Hi, we need a full-size prototype of our lunar lander. Our own test team will build just one this year and use it outdoors, rain included, for rover deployment, sensor work and landing tests. It has to carry a 210 kg rover on top, on eight M6 bolts on a 932 mm circle, and bolt down to our stand with twelve M10 on a 1,192 mm circle. The worst landing is 850 kg all-up at 4 m/s in lunar gravity, on hard, cleared ground, either on a 10 degree slope or with 1 m/s of sideways drift. I want to drop it again the same day after swapping only small, cheap parts.

Without the rover it must stay inside a 4.6 m circle and under 2 m high, and weigh less than 600 kg. Propulsion comes later, so fit full-size dummies of the four round tanks, 845 mm across, and keep the middle open for an engine up to 400 mm across. It carries the landing sensors we already have (laser scanner, two cameras, inertial unit), plus a computer, a position receiver and a 5 GHz link. Together they draw 114 W at 28 V. They must run 12 hours in the dark, then recharge from the sun or from a ground supply. Someone has to be able to set the scanner's tilt by hand, 30 degrees either way.

Please keep material and bought parts under 120,000 dollars, sensors not counted. The work goes through a sheet-metal and machine shop with one good aluminium welder. Their router takes plate up to 1.3 m square, and there's no money for dies or moulds for a one-off.

**Design reasoning**

## What the landing asks of each leg

At 4 m/s, 850 kg brings ½ × 850 × 4² = 6,800 J. Lunar gravity adds about 200 J while the body sinks. Shared by four legs, that is about 1,750 J each. I take 16 kN up on a foot and half of that, 8 kN, across it for skidding and drift.

Standing still on Earth is mild by comparison: 850 × 9.81 / 4 = 2.1 kN a foot. So the legs can stay rigid until they land.

## Choices the limits settle

| Choice | Taken | Rejected | Why |
|---|---|---|---|
| Legs | Four, feet 1,735 from the axis | Three | The tipping line is 1,227 out with four legs. Three would need a radius of 2,454, and with 450 mm feet a 5.36 m circle. |
| Absorber | Crushable cartridge | Spring | Over 175 mm a spring peaks at 20 kN, then throws the lander back up. |
| | | Oil damper | Reusable, but it needs seals and tuning, and its force rises with speed. |
| Deck | 25.4 mm plate, pocketed | Solid plate | Solid weighs 5.36 m² × 25.4 mm × 2,700 kg/m³ = 367 kg. Pockets bring it to about 200 kg, by estimate. Solid would break the 600 kg limit. |
| Solar panels | Long side along the deck edge | Long side up the slope | At 55 degrees the top would stand at 955 + 1,640 × sin 55° = 2,298 mm. |

## A strut that crushes once

Each main strut telescopes. A hollow rod drives a piston into an aluminium honeycomb cartridge, 52 × 250 mm, which bears on the strut's head. The cartridge gives 12 kN for 80 mm, then 16 kN. A post ends the stroke at 175 mm.

A level landing uses 80 mm for 960 J. The other 790 J takes 790 / 16 = 49 mm, so 129 mm in all, ignoring friction at the feet. A single 12 kN stage would take 146 mm and bring the body lower. A single 16 kN stage would hit the deck with full force even in a gentle landing.

A cartridge 10% strong passes 17.6 kN. Without friction under the foot, moments about the leg's hinge give 17.6 × 1,064 / 1,196 = 15.7 kN on it. But the foot slides outward as the leg folds. With friction of half the load, the second stage starts at 17.6 × 1,074 / (1,212 − 0.5 × 170) = 16.8 kN, over the 16 kN. Foot disc and post must be worked out for that before release.

## Keeping side loads out of the strut

Two lower struts form a V from each foot to the body. Their axes and the main strut's axis meet in a ball joint at the foot, so a side load becomes push and pull in the V: 8 / (2 × sin 20.9°) = 11 kN each. The tubes, 44.45 × 3.175 mm, buckle at about 35 kN.

The ball joint takes the same 8 kN as thrust. Its race is therefore staked over both faces of the foot post as well as bonded.

## Carrying the load from the deck corners to the ring

The struts push up on the deck corners. Eight bent bulkheads hold the deck down and lead the force to a sheet cone, which stands on the bottom ring. The V struts meet the body at four brackets, where they pull up to 20 kN along the cone. Each bracket sits on a root plate with a shelf screwed through the cone to a tie inside. Without the shelf, that pull would bend the 6.35 mm bulkheads sideways.

A second, thinner cone carries the rover: 210 kg × 79 m/s² = 16.6 kN at touchdown, about 2.8 MPa in its wall. A skid adds 8 kN sideways, about 1.1 m above the deck, which bends the cone to about 9 MPa more. Both cones and the deck leave the middle open for the engine.

## Making it without dies

The deck is wider than the router, so it is nine segments. The longest side of any segment is 1,180 mm. Their seams are bevelled from both faces and welded through, and the holes are tapped afterwards, because welding moves them.

| Pieces | Material | Process and what it asks |
|---|---|---|
| Deck segments | 6061-T6 | Routed; pockets with 7 mm corners |
| Cones, bulkheads | 5052-H32 | Laser-cut, then rolled or bent; this alloy forms well |
| Root plates, ring ties | 6061-T6 | Sawn from bar, milled |
| Lower struts, panel props | 6061-T6 tube | Ends pressed flat, then heat treated; a vent in each |
| Strut heads, rods, pistons | 6061-T6 | Turned |
| Strut glands, fork bushes | Phosphor bronze | Turned; the gland guides an aluminium rod, the bushes turn on a steel pin |
| Foot yokes, posts, discs | 7075-T6 | Milled; discs laser-cut |
| Dummy tanks, dish | 5052-H32 | Spun over a simple former |
| Dish mast | 7075-T6 | Laser-cut; its 24 mm bend is 5 thicknesses where T6 needs about 6, so bend it before ageing |
| Panel frames | 6061-T6 box tube | Mitred, welded; the top rail doubled in the middle |

The main bought parts are the cartridges, spherical bearings, battery, chargers, connectors and two ordinary 250 W solar modules. The cost aim rules out space-grade cells.

## Twelve hours in the dark, and in the rain

A 28 V, 54 Ah battery holds 1,512 Wh. Battery, chargers and a sealed fuse box hang under the deck edge opposite the sensors, sheltered and within reach. The panels face opposite ways, so one usually does most of the work; 250 W in full sun still exceeds the 114 W load.

Six cables rise through the deck after a drip loop and run round the inside of the upper cone, clear of the engine opening. The ground lead plugs into a breakaway inlet and pulls out if the lander is lifted.

The scanner hangs on two clamp knobs. At an assumed 1.5 kN each, two friction faces a knob, a friction of 0.15 and a 17 mm radius, they hold 15 N m. With its centre of mass 10 mm off the pivot, 6.5 kg × 79 m/s² asks for 5.1 N m. No axis needs a motor.

## Build order and the next drop

Lower cone, bulkheads and leg roots come first. The deck is then tried on, spotted, tapped and screwed down. Legs, tanks, upper cone, power, sensors, dish and panels follow.

Each top pivot bolt holds up a corner, so after a drop the lander must first be bolted to a stand at least 250 mm high, where its legs hang free: 208 mm to the ring, and room for a leg to sink while its full-length strut swings past the deck. Someone must hold the foot, or the leg drops as its bolt comes out. Taking out the top pivot bolt, its sleeve and two M5 screws frees each strut's head, and the spent cartridge comes out with it.

## Check against the brief

| Target | Verdict |
|---|---|
| 210 kg rover, eight M6 on 932 mm | Met standing, 2.1 kN; the landing load on the deck's centre is to be tested |
| Stand, twelve M10 on 1,192 mm | Met: twelve 11 mm holes at 596 mm radius |
| 850 kg at 4 m/s, level | To be tested; 129 of 175 mm worked out |
| 10 degree slope, or 1 m/s drift | To be tested; strokes estimated at up to 160 and 165 of 175 mm; cartridges 10% weak would need about 176 and 181 mm, so they must be ordered at most 6% weak |
| Same-day reset | To be tested; four cartridges to change |
| 4.6 m circle | Met: 4.10 m over the dish rim, ground lead unplugged |
| Under 2 m | Met: 1,766 mm |
| Under 600 kg | To be weighed; estimate 500 kg |
| Four 845 mm tanks; 400 mm engine | Met; the opening is 440 mm |
| 12 h at 114 W, 28 V | To be tested; 1,512 / 114 = 13.3 h with a new battery, before cold and converter losses; if they take over 9%, it needs a larger battery |
| Recharge from sun or ground supply | Ground supply met: 12 × 114 / (32 × 8) = 5.3 h with the loads off. Sun: 12 × 114 / 250 = 5.5 h at least, about 10 h with them on; a real day's yield must be worked out |
| Scanner tilt by hand, 30 degrees each way | Met: pins stop it at 30 |
| Rain | To be tested; computer and receiver stand in the open and need sealed cases or a hood |
| 1.3 m router | Deck met, 1,180 mm; the bottom ring, 1,300 mm across, leaves no edge and must be laser-cut |
| 120,000 dollars | Not costed; ordinary solar modules, stock plate and tube, and no dies serve it |

Weak spots still open:

- **Room under the ring.** It stands 208 mm up, and full stroke on all legs lifts the feet 197 mm. That leaves 11 mm, and the deck may flex by an estimated 19 mm, so the ring could touch. Foot posts more than 8 mm taller must be drawn before release. Stones or soft soil need taller legs.
- **Slope and drift together** are outside the rating.
- **A level drop in Earth gravity** takes more stroke: (6,800 + 850 × 9.81 × 0.165) / 4 = 2,044 J, or 148 mm. With cartridges 10% weak it is 165 mm. On a slope or with drift, Earth adds 850 × 8.2 × 0.165 / 4 / 16 = 18 mm and the strut hits its stop, so there a hoist must carry five sixths of the weight.
- **Solar panels.** While the deck rings after touchdown, a prop may see an estimated 3.6 kN, 1.85 kN of it square to the panel. About 30% of the panel's load reaches the top rail at its ends and the rest along it, so the middle bends with about 1.85 × 230 = 425 N m. The rail alone, with 2.57 cm³, would see 425 / 2.57 = 165 MPa. Beside a weld 6061 yields at about 105 MPa, and a bent rail is no small, cheap part to swap. A second tube, 1,000 mm long and 0.8 kg, is therefore welded behind the rail's middle. Together they have 7.04 cm³ and see 425 / 7.04 = 60 MPa. The first drop must show it.

design.py (build123d, millimetres) builds the pieces and their assembly, and ends with product, the parts list, where each made piece names the folder of its shop programs. Its other words: bodies: what moves as one, the first standing still; joins: how the copies of a body hold; joints: a tree, each at 0 in the pose drawn; stops: copies that meet at the end of a range; loops: pins that close a linkage; springs: their two ends; cables: drawn only; order: each copy with the way it comes from, and how far; show: about six seconds of the product at work; beside: lies by the product; carries: the load of its use; yearly: how many are made in a year; spec: the ratings, loads, sizes and flows of such a product; drives: what moves each axis; tools: tool points with their payload. Part 1 of 4:

FILE: design.py
"""Lunar cargo lander, full-scale prototype.

Legs and tanks lie on the X and Y axes. The long deck edges face the diagonals.
A leg frame has X outward along the leg; a side frame has X outward, square to a long edge.
"""
from collections import defaultdict
from functools import cache
from math import acos, asin, atan2, cos, degrees, dist, hypot, pi, radians, sin, sqrt, tan

from build123d import *


# Sized for a lunar landing of 850 kg at 4 m/s, on a slope of 10 degrees or with 1 m/s of drift: 16 kN up and 8 kN across on a foot.
# A cartridge crushes at 12 kN for 80 mm, then at 16 kN, both within 10%: 17.6 kN at most in the strut, 15.7 kN on the foot.

# Sheet gauges and fasteners. Every screw without a lock nut is set with medium thread locker; the two clamp knobs run dry.
SKIN, THIN, SHEET, PLATE, THICK, HEAVY, SLAB = 1.52, 3.04, 4.76, 6.35, 7.94, 9.53, 12.7
CLEAR = {3: 3.2, 4: 4.5, 5: 5.5, 6: 6.6, 8: 9, 10: 11, 12: 12.5}
PITCH = {3: 0.5, 4: 0.7, 5: 0.8, 6: 1, 8: 1.25, 10: 1.5, 12: 1.75, 16: 2}
RIVET_D, RIVET_HOLE = 6, 6.2
COUNTERSINK = {5: 11.2, 6: 13.44, 8: 17.92}  # ISO 10642
CAPTIVE_WASHER = {6: (18, 1.6), 8: (16, 2)}  # ISO 10644, wherever a screw stands in an oversize hole
PIN_PRESS, SEAT_GLUE = 0.03, 0.03  # interference of pins and bushes, play of bonded bearings
BEND_RADIUS, PLATE_BEND_RADIUS = 1.25, 1.5  # inside, in thicknesses
FIT_UP, WELD_GAP = 0.2, 0.04  # at riveted and at welded edges of a rolled shell
VENT_D, VENT_AT = 4, 130  # in every hollow that is pressed or welded shut
CENTRE_HOLE = 4  # deep, in long turned pieces

# Deck
LEG_ANGLES = (0, 90, 180, 270)
SIDE_ANGLES = (45, 135, 225, 315)
DECK_HALF, DECK_CORNER, DECK_T, DECK_TOP = 1524, 1755, 25.4, 918
DECK_UNDER = DECK_TOP - DECK_T
CENTRE_SEAM, CORNER_SEAM = 560, 590  # nine welded segments that fit the router
TANK_AT, TANK_HOLE_R = 920, 500
ENGINE_HOLE_R = 220
SEAMS = {"centre": (0, 1, 2, 3), "side": (1, 2, 3), "corner": (0, 4)}  # the welded edges of each segment
BEVEL, BEVEL_ANGLE = 10, 30  # a double V on every seam, welded right through and dressed flush
GRID_PITCH, GRID_RIM, GRID_SKIN, GRID_CORNER, GRID_BOSS = 152.4, 8, 3, 7, {6: 10, 8: 14}
GRID_RIBS = {"centre": [4] * 9, "side": [14, 14, 14, 8] + [4] * 5, "corner": [16] * 9}  # row by row from the edge
HOLE_RIM, EDGE_RIM, SEAM_RIM, CLEVIS_LAND = {"centre": 8, "side": 20, "corner": 120}, 16, 40, 200
DECK_THREAD = {6: 16, 8: 17}  # spotted from the mating pieces, drilled and tapped after welding
HOIST_AT, HOIST_THREAD = 1640, 16  # tapped through each corner, for the swivel rings of a four-leg sling
CABLE_HOLE, CABLE_HOLE_D = (1090, -130), 30

# Lower cone
RING_Z, RING_R = 208, 650
RING_BORE_R, STAND_BOLT_R = 550, 596  # M10 bolts hold the ring on a stand or pallet
LOWER_R0, LOWER_R1, LOWER_T = 625, 390, PLATE
LOWER_Z0, LOWER_Z1 = RING_Z + HEAVY + WELD_GAP, DECK_UNDER - PLATE - WELD_GAP
TOP_RING_R, TOP_RING_BORE_R, TOP_RING_BOLT_R, RING_BOLTS = 393, 335, 357, 12
CONE_HOLE_D, CONE_HOLE_ROWS, CONE_HOLE_STEP = 5, (12, 22), 5
CONE_GRID_ANGLES, CONE_GRID_ROWS = (22, 25.5, 29), (60, 95, 130)

# Upper cone
UPPER_R0, UPPER_R1, RIM_TOP, RIM_R, RIM_BORE_R = 320, 450, 1755, 478, 435
UPPER_Z0, UPPER_Z1 = DECK_TOP + PLATE + WELD_GAP, RIM_TOP - HEAVY - WELD_GAP
FLANGE_R, FLANGE_BORE_R, FLANGE_BOLT_R = 330, 275, 296
HAND_HOLE_D, HAND_HOLE_SLANT = 135, 655
RIM_BOLT_R, RIM_BOLTS = 466, 8
UPPER_CONE_HOLES = [(angle, 740, CONE_HOLE_D) for angle in (-50, -40)]
PORT_D, PORT_SLANT, PORT_ANGLES = 30, 40, (0, 75)  # cable ports

# Bulkheads: X and Z in the plane of the inner plate
BULKHEAD_ANGLE, BULKHEAD_GAP, BULKHEAD_TOP, BULKHEAD_BOTTOM, BULKHEAD_TOE = 10, 6.5, 889, 235, 645
BULKHEAD_T, KNEE_LOW, KNEE_HIGH = PLATE, (690, 310), (935, BULKHEAD_TOP)
WING_BEND, WING_LENGTH, WING_TIP = 35, 560, 46
GRID_HOLE_D, GRID_HOLE_PITCH, GRID_HOLE_EDGE = 5, 50.8, 24
PIPE_HOLE, PIPE_HOLE_D = (640, 425), 35
ANGLE_LEG, ANGLE_T, GAUGE, ANGLE_HOLE = 31.75, SHEET, 19, 7.5
WING_LEG, WING_T, WING_GAUGE = 44.45, THICK, 25  # the struts pull the deck off the wings here
# Each angle: length, the holes of its foot and of its upright to both sides of its middle, and their gauge. In the wing angle they crowd where the load enters
RIVET_PITCH = 50.8
CONE_ANGLE = (670, [k * RIVET_PITCH for k in range(7)], [(k + 0.5) * RIVET_PITCH for k in range(6)], GAUGE)
DECK_ANGLE = (460, (0, 200), (65, 195), GAUGE)
WING_ANGLE = (500, (0, 130, 208, 234), (80, 180, 199, 218, 237), WING_GAUGE)
DECK_ANGLE_AT, WING_ANGLE_AT = 672, 298

# Leg roots, in a side frame
ROOT_AT, ROOT_Z, ROOT_TOP = 670, 318, 50.8
ROOT_T, ROOT_SCREWS, ROOT_SCREW_THREAD = 25.4, (-18, 10, 38), 18
# The braces pull up to 20 kN along the cone. The root plate's shelf takes that into the shell, and a tie inside takes it on to the launcher ring
ROOT_BAR, SHELF_TOP, SHELF_FILLET, SHELF_THREAD = (76.2, 120.65), -32, 3, 25
TIE_BAR, TIE_L, TIE_AT, TIE_RELIEF_R = (44.45, 82.55), 260, 566, 610  # the relief clears the ring's weld
TIE_BOLTS, TIE_SEAT, TIE_SEAT_D, TIE_ANGLE_THREAD = (21, 63), 41, 18, 16
TIE_FOOT_AT, TIE_FOOT_SCREWS, TIE_FOOT_THREAD = 583, (42, 112), 18
SHIM = 0.15  # shelf and tie are bedded on liquid shim, where the cone's seam is dressed flush
KNEE_PLATE_T, KNEE_PLATE_SPAN, KNEE_PLATE_GAPS, KNEE_PLATE_CORNER = SLAB, (285, 390), (3, 1), 4  # gaps to the cone angle and to the bend
BLOCK_HALF, BLOCK_HEIGHT, BLOCK_THROAT_R, BLOCK_BOLT, BLOCK_THREAD = 82, 66, 10, (58, 22), 18
NOSE_HALF, NOSE_SCREW, NOSE_THREAD = 10, 22, 14  # the nose between the two roots carries the cheek
BALL_AT, BALL_SPAN = 712, 50
BEARING_BORE, BEARING_D, BALL_D, BALL_W, RACE_W = 12, 22, 18, 10, 7  # ISO 12240-1 GE12C
SPACER_D, SPACER_BASE, SPACER_L, SPACER_SPIGOT, SPACER_BORE, SPACER_EDGE = 15, 20, 4, 4.5, 10.2, 0.3
ROOT_THREAD, ROOT_PLAY = 20, 0.1
CHEEK_MIDDLE, CHEEK_WING, CHEEK_HEIGHT, CHEEK_HOLE = 24, 67, 88, 10.5

# Legs, in a leg frame
FOOT_AT, FOOT_D, STRUT_TOP_AT = 1735, 450, 1490
LUG_PIN, LUG_R, LUG_BASE, LUG_T, LUG_GAP = 42, 20, 60, SLAB, 7
LUG_SCREW, LUG_THREAD = 20, 13
ANKLE_H, ANKLE_R, ANKLE_BASE, ANKLE_BASE_T, ANKLE_FILLET = 48, 23, 60, 11, 3
ANKLE_BORE, ANKLE_SEAT, ANKLE_BALL_D, ANKLE_BALL_W, ANKLE_T = 16, 32, 28.6, 21, 15  # ISO 12240-1 series K, size 16
STAKE_CHAMFER, STAKE_GROOVE_D, STAKE_GROOVE = 1, 28.8, 1.5  # the race's lips are rolled over both mouths of its seat, and take the side load
ANKLE_PIN_D, ANKLE_PIN_L, ANKLE_PIN_HEAD, ANKLE_PIN_THREAD = 15.96, 60, (24, 11), 18  # ISO 7379 16 x 60
FOOT_PIN_Z, TOP_PIN_Z = HEAVY + ANKLE_H, DECK_UNDER - HEAVY - LUG_PIN
TOP_PLATE, TOP_PLATE_AT, TOP_PLATE_BOLTS = (140, 220), 1510, [(x, y) for x in (-45, 45) for y in (-90, 90)]
PIVOT_D, PIVOT_PLAY, PIVOT_BORE, PIVOT_EDGE = 18, 0.25, 12.2, 0.4
PIVOT_L = LUG_GAP + 2 * LUG_T + 0.6
YOKE_H, YOKE_NOSE, YOKE_GAP, YOKE_W, YOKE_BRIDGE, YOKE_FILLET = 48, 31, 39.4, 59.6, (47, 62), 10
EAR_T, EAR_LAP_AT, EAR_END = 16, 76, 128  # along a brace, from the foot pin
EAR_RIVETS = [(along, across) for along in (90, 114) for across in (-12, 12)]
BRACE_D, BRACE_WALL, BRACE_FOOT_FLAT, BRACE_ROOT_FLAT, BRACE_EYE = 44.45, 3.175, 56, 60, 22
BARREL_D, BARREL_WALL, ROD_D, STRUT_EYE = 57.15, 2.1, 50.8, 20
FORK_W, FORK_FLAT, FORK_GAP, FORK_DEPTH, FORK_TIP_D, FORK_FILLET = 39, 38, 27, 30, 24, 10
BUSH_D, BUSH_BORE, BUSH_FLANGE_D, BUSH_FLANGE, BUSH_EDGE = 19, 16.03, 22, 2.95, 1
FLAT_TAPER = 1.2  # diameters from a pressed flat to the round tube

# Inside the main strut, measured from its top pin. A level landing takes 120 of the stroke
STROKE, LEVEL_STROKE, CARTRIDGE_L, CARTRIDGE_D = 175, 120, 250, 52
TONGUE_D, TONGUE_T, TONGUE_END, BARREL_AT, HEAD_COLLAR = 40, PLATE, 25, 85, 10
PLUG_L, PLUG_SCREW_AT, PLUG_THREAD, POST_D, BARREL_VENT_AT = 40, 105, 10, 12, 140
BARREL_END, GLAND_L, GLAND_FLANGE, GLAND_NOSE = 590, 30, 3, 1
PISTON_LAND, PISTON_WAIST, SPIGOT_L, SPIGOT_PIN_AT, SPIGOT_PIN_D, SPIGOT_PIN_L = 20, 30, 36, 18, 8, 50
ROD_HOLLOW, ROD_FLOOR, ROD_BORE, ROD_BORE_L = 40, 50, 40.5, 40
BARREL_BORE, SLIDE_PLAY, SEAT_PLAY = 53.4, 0.2, 0.1  # the barrel is honed and the rod turned

# Tanks: the pole axis is horizontal and points outward
TANK_R = 422
TANK_CORE_R, TANK_FLAT_R, TANK_POLE_HOLE, TANK_VENT_AT = 406, 42, 20, 34
TANK_BANDS = 22  # the dome is spun in narrow conical bands
BOSS_D, BOSS_FLANGE_D, BOSS_FLANGE_T, BOSS_SPIGOT_D, BOSS_SPIGOT, BOSS_END, BOSS_THREAD = 30, 50, 12, 19.7, 4, 505, 22
FILM, PLEATS = 0.8, 26
# Each row of the blanket: degrees from the pole, depth of its pleats
BLANKET_ROWS = ((10, 3), (17, 7), (25, 10), (33, 11), (41, 11), (49, 10), (57, 9), (65, 7), (73, 5), (81, 3), (90, 0))

# Deck cleats carry tanks, panels and props
CLEAT_LEG, CLEAT_T, CLEAT_L, CLEAT_PIN, CLEAT_BOLT = 44.45, 6.35, 60, 22, (18, 28)
CLEAT_HOLE = 10  # each cleat floats 2 each way, to suit a welded tank or frame
CLEAT_Z = DECK_TOP + CLEAT_PIN

# Solar panels: X along the lower edge, Y up the slope, Z out of the cells
PANEL_ANGLES = (135, 315)
PANEL_L, PANEL_W, PANEL_TILT, PANEL_AT, PANEL_Z = 1640, 990, 55, 1556, 955
RAIL, RAIL_WALL = 31.75, 2.4
RAIL_STIFFENER_L = 1000  # of the same tube, behind the middle of the top rail, where the prop would bend a single one
LAMINATE, CELL, CELL_PITCH, CELL_CORNER, CELL_T, CELLS = (1610, 968, 3), 156, 159, 14, 0.6, (10, 6)
RIBBON_W, RIBBON_T = 3, 0.2
JUNCTION_BOX, JUNCTION_BOX_AT = (110, 90, 22), 110
PANEL_FOOT_AT, PANEL_FOOT_SPAN, PANEL_LUG_R = 1472, 450, 14
PANEL_LUG_WRAP = 27  # a foot lug is also welded this far along the rail's upper face
PROP_AT, PROP_D, PROP_WALL, PROP_FLAT, PROP_EYE = 1000, 31.75, 1.6, 42, 15
PROP_LUG_REACH = 36  # from the middle of the lug's weld to its pin, along the prop

# Dish, in the side frame of the near panel
DISH_SIDE, DISH_AT, DISH_OFFSET, DISH_Z = 315, 1578, -1058, 987
DISH_R, DISH_DEPTH, DISH_FLAT_R, DISH_BANDS, DISH_ROLL, DISH_LIP = 162, 55, 35, 12, 6, 2  # the bowl's focus lies in the head of the feed
DISH_HUB_D, DISH_HUB_L, DISH_HUB_EDGE = 100, 30, 3
STALK_D, STALK_L, STALK_THREAD = 38.1, 180, 20
# The mast is a leaf spring that keeps the shock of the deck's corner from the dish: hard sheet with a wide bend, and no stiffer than this
MAST_W, MAST_FOOT, MAST_BOLTS, MAST_BEND = 50, 90, (50, 75), 24
FEED_D, FEED_L, FEED_HEAD = 26, 120, (44, 22)
FEED_STUD, FEED_LEAD, FEED_LEAD_D, HUB_LEAD_D = 16, (-28, 0), 10, 13

# Sensors and computer, in the frame of their side
SENSOR_SIDE = 225
SCANNER_AT, SCANNER_OFFSET, SCANNER_Z, SCANNER, SCANNER_TILT = 1445, -80, 728, (140, 424, 150), 30
SCANNER_HUB, HUB_PLAY, HUB_LEAD_IN = (110, 3), 0.2, 1
CRADLE_T, CRADLE_BACK, CRADLE_FRONT, CRADLE_LIP, CHEEK_BOTTOM = SHEET, 1230, 1511, 50, 655
CRADLE_AT, CRADLE_BOLT = 1375, (105, 170)
CRADLE_BOLTS = [(CRADLE_AT + x * CRADLE_BOLT[0], SCANNER_OFFSET + y * CRADLE_BOLT[1]) for x in (-1, 1) for y in (-1, 1)]
LIP_SLOT = (260, 12)
KNOB_D, KNOB_L, KNOB_EDGE = 48, 22, 3
JOURNAL_D, JOURNAL_L, JOURNAL_SEAT, JOURNAL_PLAY = 14, 17, 9, 0.1
KNOB_STUD, KNOB_RELIEF, KNOB_RELIEF_D = 20, 4, 7.7  # the undercut spans the mouth of the scanner's thread, so only the head can seat
DISC_D, DISC_T, TRUNNION_HOLE = 110, SHEET, 14.3
STOP_R, STOP_D, STOP_L, STOP_PLAY = 42, 8, 20, 0.6
TICK_STEP, TICK_L, TICK, INDEX_AT, INDEX_D = 5, (4, 8), (0.25, 0.3), 61, 4
IMU, IMU_AT, IMU_BOLTS = (100, 80, 140), (1290, 735), [(x, z) for x in (-38, 38) for z in (-55, 55)]
IMU_PINS, IMU_PIN_D = (-55, 55), 6
IMU_SLOT_L, IMU_LEAD_IN = 8, 0.5  # the lower pin places the unit; the upper one stands in a slot, JS9 wide, and only keeps it from turning
CAMERA_SPAN, CAMERA_AT, CAMERA_Z, CAMERA_TILT = 370, 1462, 758, 45
CAMERA, LENS, CAMERA_BOLTS = (62, 44, 36), (34, 58), (-18, 18)
HANGER_HALF, HANGER_FOOT, HANGER_BOLTS, HANGER_R = 42, 34, (-26, 26), 32
COMPUTER, COMPUTER_AT, COMPUTER_FINS = (215, 140, 85), 1320, 6
COMPUTER_BOLTS = [(COMPUTER_AT + x, y) for x in (-80, 80) for y in (-82, 82)]
WHIP_D, WHIP_L, WHIP_OFFSETS = 8, 155, (-55, -5)
RECEIVER, RECEIVER_AT, RECEIVER_BOLTS = (70, 70, 45), (1130, 190), (-44, 44)

# Power, out of the rain under the deck's edge opposite the sensors: X points inboard, Z down
BAY_SIDE, BAY_PLATE, BAY_PLATE_AT = 45, (240, 454), -43
BATTERY, BATTERY_AT, BATTERY_FLANGE, BATTERY_HANDLE = (170, 280, 160), (1425, 295), (114, 334), (20, 130, 38)
BATTERY_BOLTS = [(BATTERY_AT[0] + x, BATTERY_AT[1] + y) for x in (-45, 45) for y in (-155, 155)]
TRACKER, TRACKER_AT, CHARGER, CHARGER_AT, UNIT_BOLT_EDGE = (186, 110, 70), (0, 105), (130, 70, 45), (0, -225), 14
BOX, BOX_AT, BOX_WALL, BOX_FLOOR, BOX_CORNER = (140, 190, 46), (-40, -55), 8, 10, 8
BOX_BOLTS = [(x, y) for x in (-63.5, 63.5) for y in (-88.5, 88.5)]
BOX_POST, GLAND_Z, GLAND_ROW, SWITCH_PLUG = 15, 23, (-56, -28, 0, 28, 56), -28
LID_T, SEAL_CORD, SEAL_AT, SEAL_GROOVE = PLATE, 2, 3.5, (2.4, 1.6)
SWITCH_AT, SWITCH_BODY, SWITCH_BUSH = (40, 32), (28, 16, 20), 7
BOARD, BOARD_AT, BOARD_LIFT, BOARD_LAMP, LAMP_WINDOW_D = (80, 150, 1.6), -10, 6, (-23, -40), 8
BOARD_BOLTS = [(x, y) for x in (-34, 34) for y in (-69, -14, 14, 69)]
INLET_D, INLET_L, INLET_FLANGE, INLET_NOSE, INLET_PLUG = 28, 38, (38, 3), 12, (26, 55)

# Harness
CLIP_T, TRUNK_D, BUNDLE_D, LEAD_D = 1.5, 22, 15.5, 5
TOP_CLIPS, SIDE_CLIP, CORNER_CLIPS = [(620, -20), (880, -20)], BATTERY_BOLTS[-1], [(1660, -330), (1690, 40)]
CONE_CLIP_R, CONE_CLIP_ANGLES, TRUNK_PORT = 260, (-15, 75, 165), -15  # round the open engine hole, which drains the cone
SOCKET_D, SOCKET_L = 12, 10
COMPUTER_SOCKETS = [(-COMPUTER[0] / 2, y, 40) for y in (-54, -36, -18, 0, 18, 36, 54)]
RECEIVER_SOCKET = (-RECEIVER[0] / 2, 0, 22)
SCANNER_SOCKETS = [(-SCANNER[0] / 2, y, 10) for y in (-30, 0)]
IMU_SOCKETS = [(-IMU[0] / 2, IMU[1] / 2, z) for z in (15, 40)]
CAMERA_SOCKET = (-CAMERA[0] / 2, 0, CAMERA[2] / 2)
TRACKER_SOCKETS = [(TRACKER[0] / 2, y, 25) for y in (-30, 0, 30)]
CHARGER_SOCKETS = [(CHARGER[0] / 2, y, 16) for y in (-15, 15)]
BATTERY_SOCKETS = [(BATTERY[0] / 2, y, 110) for y in (-100, -70, -40)]
GROUND_PLUG_AT = (2250, 330)

X, Y, Z = Vector(1, 0, 0), Vector(0, 1, 0), Vector(0, 0, 1)
ON_FLOOR = (Align.CENTER, Align.CENTER, Align.MIN)
HANGING = (Align.CENTER, Align.CENTER, Align.MAX)


# ---------------------------------------------------------------- frames and features

def frame(origin, z_dir, x_dir=None):
    return Plane(origin, x_dir=x_dir, z_dir=z_dir).location


def turned(angle):
    return Location((0, 0, 0), (0, 0, angle))


def point(at, *xyz):
    return (at * Pos(*xyz)).position


def way(at, direction):
    return point(at, *direction) - at.position


def mirrored(at):
    """The place across the XZ plane, for a piece that is symmetric along its own X."""
    flip = lambda v: Vector(v.X, -v.Y, v.Z)
    return frame(flip(at.position), flip(way(at, Z)), -flip(way(at, X)))


def row(count, pitch):
    return [(k - (count - 1) / 2) * pitch for k in range(count)]


def both_sides(places):
    return sorted({hand * place for place in places for hand in (-1, 1)})


def circle_of(radius, count, start=0):
    return [(radius * cos(radians(a)), radius * sin(radians(a))) for a in (start + k * 360 / count for k in range(count))]


def bore(at, d, depth):
    """A plain hole down the Z axis of a place."""
    add(Solid.make_cylinder(d / 2, depth, Plane(at * Pos(0, 0, -depth))), mode=Mode.SUBTRACT)


def centre_hole(height):
    revolve(section((0, height), (CENTRE_HOLE * tan(radians(30)), height), (0, height - CENTRE_HOLE)), Axis.Z, mode=Mode.SUBTRACT)


def sockets(points, direction):
    """Keyed round connectors on a bought unit."""
    add([Solid.make_cylinder(SOCKET_D / 2, SOCKET_L, Plane(p, z_dir=direction)) for p in points])


def drill_depth(size, depth):
    return depth + 3 * PITCH[size]


def tapped(holes):
    """Blind tapped holes (place, size, thread depth), each with its core hole and drill point."""
    cutters = []
    for at, size, depth in holes:
        core, floor = (size - PITCH[size]) / 2, drill_depth(size, depth)
        half = [(0, 0), (size / 2, 0), (size / 2, -depth), (core, -depth), (core, -floor), (0, -floor - core / tan(radians(59)))]
        cutters.append(at * Solid.revolve(Face(Wire.make_polygon([(r, 0, z) for r, z in half])), 360, Axis.Z))
    add(cutters, mode=Mode.SUBTRACT)


def section(*points):
    """Half of a round piece, as (radius, height) points."""
    return Face(Wire.make_polygon([(r, 0, z) for r, z in points]))


def inner(t):
    return (BEND_RADIUS if t < PLATE else PLATE_BEND_RADIUS) * t


def outer(t):
    return inner(t) + t


def hinge_line(plane, a, b):
    start, end = plane.from_local_coords(b), plane.from_local_coords(a)
    return frame(start, plane.z_dir, end - start)


def bend_axis(angle, t, radius):
    """Its height over the plate's underside. Without an inside radius of its own, a bend takes the usual one."""
    radius = radius or inner(t)
    return radius + t if angle > 0 else -radius


def folded(plane, a, b, angle, t, radius=None):
    """The plane of a flange on the edge a to b of a plate: X runs from b to a, Y outward."""
    pivot = bend_axis(angle, t, radius)
    return Plane(hinge_line(plane, a, b) * Pos(0, 0, pivot) * Rot(angle, 0, 0) * Pos(0, 0, -pivot))


def bend(plane, a, b, angle, t, radius=None):
    """Adds the bend on that edge, and gives the plane of its flange."""
    length, pivot = dist(a, b), bend_axis(angle, t, radius)
    edge = Face(Wire.make_polygon([(0, 0, 0), (length, 0, 0), (length, 0, t), (0, 0, t)]))
    add(hinge_line(plane, a, b) * Solid.revolve(edge, abs(angle), Axis((0, 0, pivot), (angle, 0, 0))))
    return folded(plane, a, b, angle, t, radius)


def setback(angle, t):
    return outer(t) * tan(radians(angle / 2))


class Cone:
    """A sheet cone between two levels. Its outer face runs from radius r0 to r1; its edges are square."""

    def __init__(self, r0, z0, r1, z1, t):
        self.t, lip = t, t * abs(r1 - r0) / hypot(r1 - r0, z1 - z0)
        self.low, self.high = Vector(r0, 0, z0 + lip * (r1 < r0)), Vector(r1, 0, z1 - lip * (r1 > r0))
        self.slant, self.up = (self.high - self.low).length, (self.high - self.low).normalized()
        self.normal = Y.cross(self.up)

    def at(self, angle, slant):
        """On the outer face: X up the slope, Z outward."""
        return turned(angle) * frame(self.low + self.up * slant, self.normal, self.up)

    def radius(self, z, offset=0):
        """Of the outer face, or of a face that far outside it."""
        return self.low.X + ((z - self.low.Z) * self.up.X + offset) / self.up.Z

    def core(self, offset):
        """All that lies within such a face."""
        z0, z1 = self.low.Z - self.t, self.high.Z
        return Solid.make_cone(self.radius(z0, offset), self.radius(z1, offset), z1 - z0, Plane((0, 0, z0), -X, Z))

    def half_arc(self, count):
        return 180 / count - degrees(WELD_GAP / 2 / self.low.X)

    def wall(self, count):
        inward = self.normal * -self.t
        return Face(Wire.make_polygon([self.low, self.high, self.high + inward, self.low + inward])).rotate(Axis.Z, -self.half_arc(count))


# ---------------------------------------------------------------- layout of the body

LOWER_CONE = Cone(LOWER_R0, LOWER_Z0, LOWER_R1, LOWER_Z1, LOWER_T)
UPPER_CONE = Cone(UPPER_R0, UPPER_Z0, UPPER_R1, UPPER_Z1, THIN)

# The bulkhead on the +Y hand of a side, and its three angles (heel along X, foot along Y, upright along Z)
BULKHEAD = turned(BULKHEAD_ANGLE) * frame((0, -GAUGE, 0), -Y, X)
KNEE = folded(Plane.XY, KNEE_LOW, KNEE_HIGH, -WING_BEND, BULKHEAD_T)
WING = Plane(KNEE.origin, x_dir=Y.cross(KNEE.z_dir), z_dir=KNEE.z_dir)
WING_LEAN = degrees(asin(-WING.z_dir.Y))
WING_HEEL = (DECK_UNDER - WING.from_local_coords((0, 0, BULKHEAD_T)).Y) / WING.y_dir.Y
CONE_ANGLE_PLACE = LOWER_CONE.at(BULKHEAD_ANGLE, LOWER_CONE.slant / 2) * Pos(0, GAUGE, FIT_UP) * Rot(0, 0, 180)
DECK_ANGLE_PLACE = BULKHEAD * frame((DECK_ANGLE_AT, DECK_UNDER, BULKHEAD_T), -Y, X)
WING_ANGLE_PLACE = BULKHEAD * frame(WING.from_local_coords((WING_ANGLE_AT, WING_HEEL, BULKHEAD_T)), -Y, WING.x_dir)
ROOT_PLATE = frame((ROOT_AT - ROOT_T / 2, 0, ROOT_Z), Z, -Y)
ROOT_HALF = (ROOT_AT - ROOT_T / 2) * tan(radians(BULKHEAD_ANGLE)) - (GAUGE + BULKHEAD_T) / cos(radians(BULKHEAD_ANGLE))


def foot_holes(angle, t):
    """On the free face of an angle's foot."""
    return [Pos(x, angle[3], t) for x in both_sides(angle[1])]


def upright_holes(angle, t, lean=0):
    """On the free face of an angle's upright."""
    return [Rot(lean, 0, 0) * frame((x, t, angle[3]), Y) for x in both_sides(angle[2])]


def bulkhead_rivets():
    """Heads of the rivets through a bulkhead, in its side frame, by what they hold."""
    return {
        "cone angle": [CONE_ANGLE_PLACE * at for at in upright_holes(CONE_ANGLE, ANGLE_T)],
        "deck angle": [DECK_ANGLE_PLACE * at for at in upright_holes(DECK_ANGLE, ANGLE_T)],
        "wing angle": [WING_ANGLE_PLACE * at for at in upright_holes(WING_ANGLE, WING_T, WING_LEAN)],
    }


def root_ends(hand):
    """Tapped holes in one mitred end of a root plate."""
    outward = (hand * cos(radians(BULKHEAD_ANGLE)), -sin(radians(BULKHEAD_ANGLE)), 0)
    return [(frame((hand * ROOT_HALF, 0, z), outward), 8, ROOT_SCREW_THREAD) for z in ROOT_SCREWS]


# Four parallel screws clamp tie, cone and shelf together, level with the lowest holes of the cone angles
TIE = Pos(0, 0, RING_Z + HEAVY)
TIE_SLANT = LOWER_CONE.slant / 2 - max(CONE_ANGLE[1])
TIE_FACE, SHELF_FACE = -LOWER_T - SHIM, SHIM


def tie_bolts(depth):
    """Their axes, Z inward, that far inside the plane that touches the cone."""
    return [LOWER_CONE.at(0, TIE_SLANT) * frame((0, y, -depth), -Z) for y in both_sides(TIE_BOLTS)]


def tie_bolt_mouths(offset):
    """Where their holes begin in a face that far outside the cone."""
    radius = LOWER_CONE.at(0, TIE_SLANT).position.X / LOWER_CONE.up.Z
    return [at * Pos(0, 0, (abs(at.position.Y) + CLEAR[10] / 2) ** 2 / (2 * radius)) for at in tie_bolts(-offset)]


def tie_foot_screws():
    """Under the launcher ring."""
    return [frame((TIE_FOOT_AT, y, RING_Z), -Z) for y in both_sides(TIE_FOOT_SCREWS)]


# ---------------------------------------------------------------- layout of a leg

HINGE_AT, HINGE_HALF = (BALL_AT + BALL_SPAN) / sqrt(2), (BALL_AT - BALL_SPAN) / sqrt(2)
FOOT_PIN, TOP_PIN, HINGE = Vector(FOOT_AT, 0, FOOT_PIN_Z), Vector(STRUT_TOP_AT, 0, TOP_PIN_Z), Vector(HINGE_AT, 0, ROOT_Z)
LEG_L, STRUT_L = (HINGE - FOOT_PIN).length, (FOOT_PIN - TOP_PIN).length
STRUT = frame(TOP_PIN, (FOOT_PIN - TOP_PIN).cross(Y), FOOT_PIN - TOP_PIN)

# The axes of both braces and of the main strut meet in the ball of the foot
YOKE = frame(FOOT_PIN, (HINGE - FOOT_PIN).cross(Y), HINGE - FOOT_PIN)
BRACE_SPREAD = degrees(atan2(HINGE_HALF, LEG_L))
BRACE_EYE_AT = hypot(LEG_L, HINGE_HALF) - EAR_LAP_AT
BRACE_L = BRACE_EYE_AT + BRACE_EYE
ROOT_SPLAY = 45 - degrees(atan2(HINGE_HALF, FOOT_AT - HINGE_AT))
BALL_SEAT = BALL_W / 2 + SPACER_L

PLUG_D, PISTON_D, SPIGOT_D = BARREL_BORE - SEAT_PLAY, BARREL_BORE - SLIDE_PLAY, ROD_BORE - SEAT_PLAY
CARTRIDGE_AT = BARREL_AT + PLUG_L
PISTON_AT, ROD_AT = CARTRIDGE_AT + CARTRIDGE_L, BARREL_END - GLAND_L
PISTON_L, ROD_EYE_AT = ROD_AT - PISTON_AT, STRUT_L - ROD_AT
ROD_L = ROD_EYE_AT + sqrt(ROD_D ** 2 - FORK_TIP_D ** 2) / 2


def ball_place(hand):
    """A root bearing in its side frame, Z along its bolt."""
    return frame((BALL_AT, hand * BALL_SPAN, ROOT_Z), (cos(radians(ROOT_SPLAY)), -hand * sin(radians(ROOT_SPLAY)), 0), Z)


def leg_lift(stroke):
    """Degrees by which the leg swings up at that stroke of the main strut."""
    span = (TOP_PIN - HINGE).length
    opening = lambda strut: degrees(acos((span ** 2 + LEG_L ** 2 - strut ** 2) / (2 * span * LEG_L)))
    return opening(STRUT_L) - opening(STRUT_L - stroke)


def strut_swing(stroke):
    foot = HINGE + (FOOT_PIN - HINGE).rotate(Axis.Y, -leg_lift(stroke))
    return (foot - TOP_PIN).get_angle(FOOT_PIN - TOP_PIN)


def flat_width(d, wall):
    return pi * (d - wall) / 2 + wall


def foot_range():
    """The foot pitches until its disc meets the braces' flats, or its post the yoke's nose. It rolls and yaws until its post meets the fork."""
    rise = degrees(asin((ROOT_Z - FOOT_PIN_Z) / LEG_L))
    gap = lambda x, z, depth: degrees(asin(depth / hypot(x, z)) - atan2(z, x))
    flats = gap((EAR_LAP_AT + BRACE_FOOT_FLAT) * cos(radians(BRACE_SPREAD)), flat_width(BRACE_D, BRACE_WALL) / 2, ANKLE_H)
    nose = gap(YOKE_NOSE, YOKE_H / 2, ANKLE_H - ANKLE_BASE_T)
    roll = degrees(acos(ANKLE_T / ROD_D) - acos(FORK_GAP / ROD_D))
    return {"turn": [-rise - flats, nose - rise], "tilt": [-roll, roll], "lean": [-roll, roll]}


# ---------------------------------------------------------------- layout of the equipment

PANEL = frame((PANEL_AT, 0, PANEL_Z), (sin(radians(PANEL_TILT)), 0, cos(radians(PANEL_TILT))), Y)
TANK_POLE_Z = sqrt(TANK_CORE_R ** 2 - TANK_FLAT_R ** 2) + SKIN
TANK_CLEATS = {end: Pos(TANK_AT + end * BOSS_END, 0, DECK_TOP) * Rot(0, 0, -90 * end) for end in (-1, 1)}
PANEL_CLEATS = [Pos(PANEL_FOOT_AT, hand * (PANEL_FOOT_SPAN + PLATE / 2), DECK_TOP) * Rot(0, 0, 90 - 90 * hand) for hand in (-1, 1)]
PROP_CLEAT = Pos(PROP_AT, PROP_WALL, DECK_TOP)
# The prop aims at the middle of its lug's weld, so that it pushes and pulls the lug and does not bend it
PROP_FOOT, PROP_AIM = Vector(PROP_AT, 0, CLEAT_Z), point(PANEL, 0, PANEL_W - RAIL / 2, -SKIN - 2 * RAIL)
PROP_WAY = (PROP_AIM - PROP_FOOT).normalized()
PROP_PIN = PROP_AIM - PROP_WAY * PROP_LUG_REACH
PROP_L = (PROP_PIN - PROP_FOOT).length + 2 * PROP_EYE
MAST = Pos(DISH_AT - STALK_L, DISH_OFFSET, DECK_TOP) * Rot(0, 0, 90)
CRADLE_HALF = SCANNER[1] / 2 + SCANNER_HUB[1] + HUB_PLAY - inner(CRADLE_T)
HANGERS = [Pos(CAMERA_AT, SCANNER_OFFSET + hand * CAMERA_SPAN, DECK_UNDER) * Rot(180, 0, 0) for hand in (-1, 1)]
BAY = turned(BAY_SIDE) * frame((CRADLE_AT, SCANNER_OFFSET, DECK_UNDER), -Z, -X)
BATTERY_PLACE = turned(BAY_SIDE) * frame((*BATTERY_AT, DECK_UNDER), -Z, -X)
RECEIVER_SCREWS = [(RECEIVER_AT[0], RECEIVER_AT[1] + y) for y in RECEIVER_BOLTS]


def cone_clip(angle):
    return turned(angle) * frame((CONE_CLIP_R, 0, DECK_TOP), Z, -Y)


def cleat_holes(cleat, z=0):
    return [cleat * Pos(x, CLEAT_BOLT[1], z) for x in (-CLEAT_BOLT[0], CLEAT_BOLT[0])]


def under_deck(points, z=0):
    return [frame((x, y, DECK_UNDER - z), -Z) for x, y in points]


def on_deck(points, z=0):
    return [Pos(x, y, DECK_TOP + z) for x, y in points]


def angle_screws(place, angle, t=0):
    """Through the feet of a side's two angles of one kind."""
    left = [place * at for at in foot_holes(angle, t)]
    return left + [mirrored(at) for at in left]


def deck_holes(segment):
    """Blind tapped holes of a deck segment, with its underside at Z = 0. All sides and all corners carry the same pattern."""
    angles, large = angle_screws(DECK_ANGLE_PLACE, DECK_ANGLE), []
    if segment == "centre":
        holes = on_deck(circle_of(FLANGE_BOLT_R, RING_BOLTS)) + [cone_clip(a) for a in CONE_CLIP_ANGLES]
        holes += under_deck(circle_of(TOP_RING_BOLT_R, RING_BOLTS, 180 / RING_BOLTS))
        holes += [turned(a) * at for a in LEG_ANGLES for at in cleat_holes(TANK_CLEATS[-1])]
        holes += [turned(a) * at for a in SIDE_ANGLES for at in angles if at.position.X < CENTRE_SEAM]
        holes = [turned(-45) * at for at in holes]
    elif segment == "side":
        holes = [at for at in angles if at.position.X > CENTRE_SEAM] + under_deck(CRADLE_BOLTS + BATTERY_BOLTS) + on_deck(COMPUTER_BOLTS + RECEIVER_SCREWS + TOP_CLIPS)
        holes += [at for cleat in [*PANEL_CLEATS, PROP_CLEAT] for at in cleat_holes(cleat)]
        holes += [hanger * Pos(x, GAUGE, 0) for hanger in HANGERS for x in HANGER_BOLTS]
        large = angle_screws(WING_ANGLE_PLACE, WING_ANGLE)
    else:
        holes = cleat_holes(TANK_CLEATS[1]) + [turned(45) * MAST * Pos(0, y, 0) for y in MAST_BOLTS] + under_deck(CORNER_CLIPS)
        large = under_deck([(TOP_PLATE_AT + x, y) for x, y in TOP_PLATE_BOLTS])
    return [(Pos(0, 0, -DECK_UNDER) * at, size, DECK_THREAD[size]) for size, spots in ((6, holes), (8, large)) for at in spots]


HOIST_HOLE = Pos(HOIST_AT, 0, DECK_T)


# ---------------------------------------------------------------- deck

def clip(polygon, normal, offset):
    """What of a convex polygon lies beyond a line."""
    heights, kept = [normal.dot(p) - offset for p in polygon], []
    for p, q, g, h in zip(polygon, polygon[1:] + polygon[:1], heights, heights[1:] + heights[:1]):
        kept += [p] * (g >= 0) + ([p + (q - p) * (g / (g - h))] if g * h < 0 else [])
    return kept


def area(polygon):
    return sum(p.cross(q).Z for p, q in zip(polygon, polygon[1:] + polygon[:1])) / 2


def inside(polygon, border, margin):
    """What of a convex polygon lies that far inside a convex border."""
    for p, q in zip(border, border[1:] + border[:1]):
        normal = Z.cross(q - p).normalized()
        polygon = clip(polygon, normal, normal.dot(p) + margin)
    return polygon


def distance(polygon, centre):
    edges = list(zip(polygon, polygon[1:] + polygon[:1]))
    if all((q - p).cross(centre - p).Z >= 0 for p, q in edges):
        return 0
    return min((p + (q - p) * min(max((centre - p).dot(q - p) / max((q - p).dot(q - p), 1e-9), 0), 1) - centre).length for p, q in edges)


def deck_outline(segment):
    """The convex border of a segment, and the round holes (x, y, radius) that are cut from it."""
    tank = TANK_AT / sqrt(2)
    if segment == "centre":
        border = [(x * CENTRE_SEAM, y * CENTRE_SEAM) for x, y in ((1, -1), (1, 1), (-1, 1), (-1, -1))]
        return border, [(x * tank, y * tank, TANK_HOLE_R) for x in (-1, 1) for y in (-1, 1)] + [(0, 0, ENGINE_HOLE_R)]
    if segment == "side":
        border = [(DECK_HALF, -CORNER_SEAM), (DECK_HALF, CORNER_SEAM), (CENTRE_SEAM, CORNER_SEAM), (CENTRE_SEAM, -CORNER_SEAM)]
        return border, [(tank, y * tank, TANK_HOLE_R) for y in (-1, 1)] + [(*CABLE_HOLE, CABLE_HOLE_D / 2)]
    x, y, cut = (DECK_HALF + CORNER_SEAM) / sqrt(2), (DECK_HALF - CORNER_SEAM) / sqrt(2), DECK_HALF * sqrt(2) - DECK_CORNER
    return [(CORNER_SEAM * sqrt(2), 0), (x, -y), (DECK_CORNER, -cut), (DECK_CORNER, cut), (x, y)], [(TANK_AT, 0, TANK_HOLE_R)]


def deck_seams(segment):
    """The two ends of each welded edge. The segment lies to its left."""
    border = [Vector(p) for p in deck_outline(segment)[0]]
    return [(border[k], border[(k + 1) % len(border)]) for k in SEAMS[segment]]


@cache
def pocket_cores(segment):
    """The triangular pockets of a segment, each drawn in by its corner radius and cut back at rims and bosses."""
    border, rounds = deck_outline(segment)
    border = [Vector(p) for p in border]
    lands = [(Vector(x, y), r + (HOLE_RIM[segment] if r == TANK_HOLE_R else GRID_RIM)) for x, y, r in rounds]
    lands += [(Vector(at.position.X, at.position.Y), GRID_BOSS[size]) for at, size, _ in deck_holes(segment)]
    lands += [(Vector(STRUT_TOP_AT, 0), CLEVIS_LAND)] * (segment == "corner")
    field = inside(border, border, EDGE_RIM + GRID_CORNER)
    for start, end in deck_seams(segment):
        inward = Z.cross(end - start).normalized()
        field = clip(field, inward, inward.dot(start) + SEAM_RIM + GRID_CORNER)
    height, edge, cores = GRID_PITCH * sqrt(3) / 2, max(p.X for p in border) - EDGE_RIM / 2, []
    for i, rib in enumerate(GRID_RIBS[segment]):
        for j in range(-10, 11):
            near, far, y = edge - i * height, edge - (i + 1) * height, j * GRID_PITCH / 2
            base, tip, turn = (near, far, 1) if (i + j) % 2 else (far, near, -1)
            cell = [Vector(base, y - turn * GRID_PITCH / 2), Vector(base, y + turn * GRID_PITCH / 2), Vector(tip, y)]
            core = inside(inside(cell, cell, rib / 2 + GRID_CORNER), field, 0)
            for centre, radius in lands:
                if core and distance(core, centre) < radius + GRID_CORNER:
                    cuts = [Vector(n) for n in circle_of(1, 36)]
                    core = max((clip(core, n, n.dot(centre) + radius + GRID_CORNER) for n in cuts), key=area)
            core = [p for p, q in zip(core, core[1:] + core[:1]) if (p - q).length > 3]
            if len(core) > 2 and inside(core, core, GRID_CORNER):
                cores.append(core)
    return cores


def deck_plan(segment):
    border, rounds = deck_outline(segment)
    with BuildSketch() as plan:
        Polygon(*border, align=None)
        for x, y, radius in rounds:
            with Locations((x, y)):
                Circle(radius, mode=Mode.SUBTRACT)
    return plan.face()


def deck_segment(segment):
    mouth = BEVEL * tan(radians(BEVEL_ANGLE))
    with BuildPart() as deck:
        extrude(deck_plan(segment), amount=DECK_T, dir=Z)
        for start, end in deck_seams(segment):
            with BuildSketch(Plane((start + end) / 2, Z.cross(end - start), end - start)):
                Polygon((0, 0), (mouth, 0), (0, BEVEL), align=None)
                Polygon((0, DECK_T), (0, DECK_T - BEVEL), (mouth, DECK_T), align=None)
            extrude(amount=(end - start).length / 2 + BEVEL, both=True, mode=Mode.SUBTRACT)
        pockets = [Face(Wire.make_polygon(core).offset_2d(GRID_CORNER)) for core in pocket_cores(segment)]
        extrude(pockets, amount=DECK_T - GRID_SKIN, dir=Z, mode=Mode.SUBTRACT)
        tapped(deck_holes(segment))
        if segment == "corner":
            bore(HOIST_HOLE, HOIST_THREAD, DECK_T)
    return deck.part


def make_deck_centre():
    return deck_segment("centre")


def make_deck_side():
    return deck_segment("side")


def make_deck_corner():
    return deck_segment("corner")


# ---------------------------------------------------------------- cones

def lower_cone_holes():
    """(angle, distance up the slope, diameter)"""
    holes = [(hand * (45 - BULKHEAD_ANGLE), LOWER_CONE.slant / 2 + s, RIVET_HOLE) for hand in (-1, 1) for s in both_sides(CONE_ANGLE[1])]
    holes += [(a, CONE_HOLE_ROWS[k % 2], CONE_HOLE_D) for k, a in enumerate(row(90 // CONE_HOLE_STEP, CONE_HOLE_STEP))]
    return holes + [(hand * a, s, CONE_HOLE_D) for hand in (-1, 1) for a in CONE_GRID_ANGLES for s in CONE_GRID_ROWS]


def lower_cone_bolt_holes():
    """Two beside each seam of a quarter, drilled after welding."""
    return [turned(hand * 45) * at * Rot(180, 0, 0) for hand in (-1, 1) for at in tie_bolts(0) if hand * at.position.Y < 0]


HAND_HOLE = frame(UPPER_CONE.at(0, HAND_HOLE_SLANT).position, X)
PORTS = [UPPER_CONE.at(a, PORT_SLANT) for a in PORT_ANGLES]

def cone_panel(cone, count, holes):
    with BuildPart() as panel:
        revolve(cone.wall(count), Axis.Z, 2 * cone.half_arc(count))
        add([Solid.make_cylinder(d / 2, 60, Plane(at * Pos(0, 0, -30))) for at, d in holes], mode=Mode.SUBTRACT)
    return panel.part


def make_lower_cone_quarter():
    return cone_panel(LOWER_CONE, 4, [(LOWER_CONE.at(a, s), d) for a, s, d in lower_cone_holes()] + [(at, CLEAR[10]) for at in lower_cone_bolt_holes()])


def make_upper_cone_half():
    small = [(UPPER_CONE.at(a, s), d) for a, s, d in UPPER_CONE_HOLES]
    return cone_panel(UPPER_CONE, 2, [(HAND_HOLE, HAND_HOLE_D), *[(at, PORT_D) for at in PORTS], *small])


def flat_ring(radius, bore_radius, t, holes=(), d=CLEAR[6]):
    with BuildPart() as ring:
        with BuildSketch():
            Circle(radius)
            Circle(bore_radius, mode=Mode.SUBTRACT)
            for hole in holes:
                with Locations(hole):
                    Circle(d / 2, mode=Mode.SUBTRACT)
        extrude(amount=t)
    return ring.part


RING_SCREWS = [Pos(0, 0, -RING_Z) * turned(a) * at for a in SIDE_ANGLES for at in tie_foot_screws()]


def launcher_ring_blank():
    return flat_ring(RING_R, RING_BORE_R, HEAVY, circle_of(STAND_BOLT_R, RING_BOLTS), CLEAR[10])


def make_launcher_ring():
    """The ties' screws are countersunk, so that its underside stays flat."""
    return countersunk_plate(launcher_ring_blank().faces().sort_by(Axis.Z)[0], HEAVY, RING_SCREWS, 8)


def make_cone_top_ring():
    return flat_ring(TOP_RING_R, TOP_RING_BORE_R, PLATE, circle_of(TOP_RING_BOLT_R, RING_BOLTS, 180 / RING_BOLTS), ANGLE_HOLE)


def make_cone_flange():
    return flat_ring(FLANGE_R, FLANGE_BORE_R, PLATE, circle_of(FLANGE_BOLT_R, RING_BOLTS))


def make_rover_seat_ring():
    return flat_ring(RIM_R, RIM_BORE_R, HEAVY, circle_of(RIM_BOLT_R, RIM_BOLTS))


# ---------------------------------------------------------------- bulkheads

def hole_grid(outline, taken):
    """The square grid of small holes inside a convex outline, clear of other holes."""
    border = [Vector(p) for p in outline]
    field, top = inside(border, border, GRID_HOLE_EDGE), max(p.Y for p in border)
    grid = [Vector(i * GRID_HOLE_PITCH, top - (j + 1.3) * GRID_HOLE_PITCH) for i in range(-6, 20) for j in range(13)]
    return [p for p in grid if distance(field, p) == 0 and all(dist((p.X, p.Y), q) > 1.5 * GRID_HOLE_EDGE for q in taken)]


def root_screw_holes():
    """In the plane of a bulkhead."""
    return [tuple(point(BULKHEAD.inverse() * ROOT_PLATE * at))[:2] for at, _, _ in root_ends(-1)]


def bulkhead_outline():
    """Its flat inner plate, up to the bend."""
    heel, head = [(LOWER_CONE.radius(z) + BULKHEAD_GAP, z) for z in (BULKHEAD_BOTTOM, BULKHEAD_TOP)]
    return [heel, (BULKHEAD_TOE, BULKHEAD_BOTTOM), KNEE_LOW, KNEE_HIGH, head]


def make_bulkhead_left():
    rivets = {name: [point(BULKHEAD.inverse() * at) for at in heads] for name, heads in bulkhead_rivets().items()}
    wing_rivets = [tuple(WING.to_local_coords(p))[:2] for p in rivets.pop("wing angle")]
    plate_rivets = [(p.X, p.Y) for heads in rivets.values() for p in heads]
    plate, root_screws = bulkhead_outline(), [(at, CLEAR[8]) for at in root_screw_holes()]
    knee = tuple(WING.to_local_coords(KNEE.from_local_coords((dist(KNEE_LOW, KNEE_HIGH), 0))))[:2]
    wing = [(0, 0), knee, (WING_LENGTH, -WING_TIP), (WING_LENGTH, 0)]
    with BuildPart() as bulkhead:
        bend(Plane.XY, KNEE_LOW, KNEE_HIGH, -WING_BEND, BULKHEAD_T)
        for plane, outline, holes, openings in ((Plane.XY, plate, plate_rivets, [(PIPE_HOLE, PIPE_HOLE_D), *root_screws]), (WING, wing, wing_rivets, [])):
            with BuildSketch(plane):
                Polygon(*outline, align=None)
                with Locations(*holes):
                    Circle(RIVET_HOLE / 2, mode=Mode.SUBTRACT)
                with Locations(*hole_grid(outline, holes + [at for at, _ in openings])):
                    Circle(GRID_HOLE_D / 2, mode=Mode.SUBTRACT)
                for at, d in openings:
                    with Locations(at):
                        Circle(d / 2, mode=Mode.SUBTRACT)
            extrude(amount=BULKHEAD_T)
    return bulkhead.part


def make_bulkhead_right():
    with BuildPart() as bulkhead:
        add(make_bulkhead_left())
        mirror(about=Plane.YZ, mode=Mode.REPLACE)
    return bulkhead.part


def make_knee_plate():
    """Lies under the heads of the root plate's screws, and spreads their pull over the bulkhead as far as its bend."""
    border, outward = [Vector(p) for p in bulkhead_outline()], Vector(LOWER_CONE.normal.X, LOWER_CONE.normal.Z)
    outline = clip(inside(border, border, KNEE_PLATE_GAPS[1]), outward, LOWER_CONE.normal.dot(LOWER_CONE.low) + FIT_UP + ANGLE_LEG + KNEE_PLATE_GAPS[0])
    outline = clip(clip(outline, Y, KNEE_PLATE_SPAN[0]), -Y, -KNEE_PLATE_SPAN[1])
    with BuildPart() as plate:
        with BuildSketch() as plan:
            Polygon(*outline, align=None)
            fillet(plan.vertices(), KNEE_PLATE_CORNER)
            with Locations(*root_screw_holes()):
                Circle(CLEAR[8] / 2, mode=Mode.SUBTRACT)
        extrude(amount=KNEE_PLATE_T)
    return plate.part


def angle_holes(angle, foot_d):
    return [(at, foot_d) for at in foot_holes(angle, ANGLE_T)] + [(at, RIVET_HOLE) for at in upright_holes(angle, ANGLE_T)]


def cleat_drills():
    return [(at, CLEAT_HOLE) for at in cleat_holes(Pos(), CLEAT_T)] + [(frame((0, CLEAT_T, CLEAT_PIN), Y), CLEAR[10])]


def stock_angle(leg, t, length, holes):
    with BuildPart() as angle:
        with BuildSketch(Plane.YZ):
            Polygon((0, 0), (leg, 0), (leg, t), (t, t), (t, leg), (0, leg), align=None)
        extrude(amount=length / 2, both=True)
        for at, d in holes:
            bore(at, d, t)
    return angle.part


def make_cone_angle():
    return stock_angle(ANGLE_LEG, ANGLE_T, CONE_ANGLE[0], angle_holes(CONE_ANGLE, RIVET_HOLE))


def make_deck_angle():
    return stock_angle(ANGLE_LEG, ANGLE_T, DECK_ANGLE[0], angle_holes(DECK_ANGLE, ANGLE_HOLE))


def make_deck_cleat():
    return stock_angle(CLEAT_LEG, CLEAT_T, CLEAT_L, cleat_drills())


def wing_angle_holes():
    return [(at, CLEAR[8]) for at in foot_holes(WING_ANGLE, WING_T)] + [(at, RIVET_HOLE) for at in upright_holes(WING_ANGLE, WING_T, WING_LEAN)]


def make_wing_angle():
    length, back = WING_ANGLE[0], setback(90 - WING_LEAN, WING_T)
    with BuildPart() as angle:
        with BuildSketch():
            with Locations((-length / 2, back)):
                Rectangle(length, WING_LEG - back, align=Align.MIN)
        extrude(amount=WING_T)
        upright = bend(Plane.XY, (-length / 2, back), (length / 2, back), 90 - WING_LEAN, WING_T)
        with BuildSketch(upright):
            Rectangle(length, WING_LEG - back, align=Align.MIN)
        extrude(amount=WING_T)
        for at, d in wing_angle_holes():
            bore(at, d, WING_T)
    return angle.part


def root_bores():
    return [frame((x * BLOCK_BOLT[0], ROOT_T / 2, z * BLOCK_BOLT[1]), Y) for x in (-1, 1) for z in (-1, 1)]


def root_holes():
    shelf = [(ROOT_PLATE.inverse() * at, 10, SHELF_THREAD) for at in tie_bolt_mouths(SHELF_FACE)]
    return root_ends(-1) + root_ends(1) + shelf


def make_root_plate():
    """Ties a pair of bulkheads together at their knees, and carries a leg bracket. Its shelf reaches back to the cone, and is the shear plate."""
    (depth, height), front = ROOT_BAR, ROOT_T / 2
    with BuildPart() as plate:
        with BuildSketch(Plane.XY.offset(ROOT_TOP)):
            with Locations((0, front - depth / 2)):
                Trapezoid(2 * ROOT_HALF + ROOT_T * tan(radians(BULKHEAD_ANGLE)), depth, 90 - BULKHEAD_ANGLE, rotation=180)
        extrude(amount=-height)
        with BuildSketch(Plane.YZ):
            with Locations((-front, SHELF_TOP)):
                RectangleRounded(depth, height, SHELF_FILLET, align=(Align.MAX, Align.MIN))
        extrude(amount=ROOT_HALF, both=True, mode=Mode.SUBTRACT)
        add(ROOT_PLATE.inverse() * LOWER_CONE.core(SHELF_FACE), mode=Mode.SUBTRACT)
        for at in root_bores():
            bore(at, CLEAR[8], ROOT_T)
        tapped(root_holes())
    return plate.part


def tie_holes():
    """For the screws through the launcher ring, and for those through the feet of the two cone angles."""
    foot = [(at * Pos(0, 0, -HEAVY), 8, TIE_FOOT_THREAD) for at in tie_foot_screws()]
    angles = [(LOWER_CONE.at(hand * BULKHEAD_ANGLE, TIE_SLANT) * Pos(0, 0, TIE_FACE), 6, TIE_ANGLE_THREAD) for hand in (-1, 1)]
    return [(TIE.inverse() * at, size, depth) for at, size, depth in foot + angles]


def make_ring_tie():
    """Stands on the launcher ring inside the cone, and backs a root plate and the feet of its two cone angles."""
    with BuildPart() as tie:
        with Locations((TIE_AT, 0, 0)):
            Box(TIE_BAR[0], TIE_L, TIE_BAR[1], align=(Align.MIN, Align.CENTER, Align.MIN))
        add(TIE.inverse() * LOWER_CONE.core(TIE_FACE), mode=Mode.INTERSECT)
        Cylinder(TIE_RELIEF_R, TIE_BAR[1], rotation=(0, 0, 180), align=ON_FLOOR, mode=Mode.INTERSECT)
        for seat in tie_bolts(TIE_SEAT):
            bore(TIE.inverse() * seat, CLEAR[10], TIE_SEAT)
            bore(TIE.inverse() * seat * Rot(180, 0, 0), TIE_SEAT_D, TIE_SEAT_D)
        tapped(tie_holes())
    return tie.part


# ---------------------------------------------------------------- legs

BLOCK = Pos(ROOT_AT, 0, ROOT_Z)


def root_face(offset):
    """X where the two planes at that distance from the root bearings meet."""
    return BALL_AT - BALL_SPAN * tan(radians(ROOT_SPLAY)) + offset / cos(radians(ROOT_SPLAY))


NOSE_AT = root_face(BALL_SEAT + ROOT_PLAY) + CHEEK_MIDDLE / 2 * tan(radians(ROOT_SPLAY))
CHEEK = frame((NOSE_AT, 0, ROOT_Z), X, -Z)


def block_holes():
    back = [(frame((0, y * BLOCK_BOLT[0], z * BLOCK_BOLT[1]), -X), 8, BLOCK_THREAD) for y in (-1, 1) for z in (-1, 1)]
    nose = [(frame((NOSE_AT - ROOT_AT, 0, z * NOSE_SCREW), X), 6, NOSE_THREAD) for z in (-1, 1)]
    return back + nose + [(BLOCK.inverse() * ball_place(hand) * Pos(0, 0, -BALL_SEAT), 10, ROOT_THREAD) for hand in (-1, 1)]


def make_leg_bracket():
    face = lambda y: (root_face(-BALL_SEAT) - ROOT_AT + y * tan(radians(ROOT_SPLAY)), y)
    half = [(0, BLOCK_HALF), face(BLOCK_HALF), face(NOSE_HALF), (NOSE_AT - ROOT_AT, NOSE_HALF)]
    with BuildPart() as block:
        with BuildSketch() as plan:
            Polygon(*[(x, -y) for x, y in half], *half[::-1], align=None)
            fillet(plan.vertices().sort_by_distance(face(0))[:2], BLOCK_THROAT_R)
        extrude(amount=BLOCK_HEIGHT / 2, both=True)
        tapped(block_holes())
    return block.part


def cheek_holes():
    roots = [(CHEEK.inverse() * ball_place(hand) * Pos(0, 0, BALL_SEAT + ROOT_PLAY + SHEET), CHEEK_HOLE) for hand in (-1, 1)]
    return roots + [(Pos(x * NOSE_SCREW, 0, SHEET), CLEAR[6]) for x in (-1, 1)]


def make_bracket_cheek():
    """Screwed to the bracket's nose, it makes a fork for each of the two roots."""
    back = setback(ROOT_SPLAY, SHEET)
    x, y = CHEEK_HEIGHT / 2, CHEEK_MIDDLE / 2 - back
    with BuildPart() as cheek:
        with BuildSketch():
            Rectangle(2 * x, 2 * y)
        extrude(amount=SHEET)
        wings = [bend(Plane.XY, (hand * x, hand * y), (-hand * x, hand * y), ROOT_SPLAY, SHEET) for hand in (-1, 1)]
        with BuildSketch(*wings) as wing:
            Rectangle(CHEEK_HEIGHT, CHEEK_WING - back, align=Align.MIN)
            fillet(wing.vertices().group_by(Axis.Y)[-1], SHEET)
        extrude(amount=SHEET)
        for at, d in cheek_holes():
            bore(at, d, SHEET)
    return cheek.part


def pressed_tube(d, wall, length, start_flat, end_flat, holes):
    """A tube along X with ends pressed flat across Y; holes (x, z, diameter) run along Y."""
    width, taper = flat_width(d, wall), FLAT_TAPER * d
    ends = [(x, inward, flat) for x, inward, flat in ((0, 1, start_flat), (length, -1, end_flat)) if flat]
    first, last = start_flat and start_flat + taper, length - (end_flat and end_flat + taper)
    with BuildPart() as tube:
        with BuildSketch(Plane.YZ.offset(first)):
            Circle(d / 2)
            Circle(d / 2 - wall, mode=Mode.SUBTRACT)
        extrude(amount=last - first)
        for x, inward, flat in ends:
            with BuildSketch(Plane.YZ.offset(x)):
                SlotOverall(width, 2 * wall, rotation=90)
            extrude(amount=inward * flat)
            for less, mode in ((0, Mode.ADD), (2 * wall, Mode.SUBTRACT)):
                with BuildSketch(Plane.YZ.offset(x + inward * (flat + less))):
                    SlotOverall(width - 1.5 * less, 2 * wall - less / 2, rotation=90)
                with BuildSketch(Plane.YZ.offset(x + inward * (flat + taper))):
                    SlotOverall(d - less - 0.02, d - less - 0.04, rotation=90)
                loft(ruled=True, mode=mode)
        for x, z, size in holes:
            bore(frame((x, d, z), Y), size, 2 * d)
    return tube.part


BRACE = (BRACE_D, BRACE_WALL, BRACE_L, BRACE_FOOT_FLAT, BRACE_ROOT_FLAT,
         [(BRACE_EYE_AT, 0, BEARING_D + SEAT_GLUE), (BRACE_L - VENT_AT, 0, VENT_D), *[(x - EAR_LAP_AT, z, RIVET_HOLE) for x, z in EAR_RIVETS]])
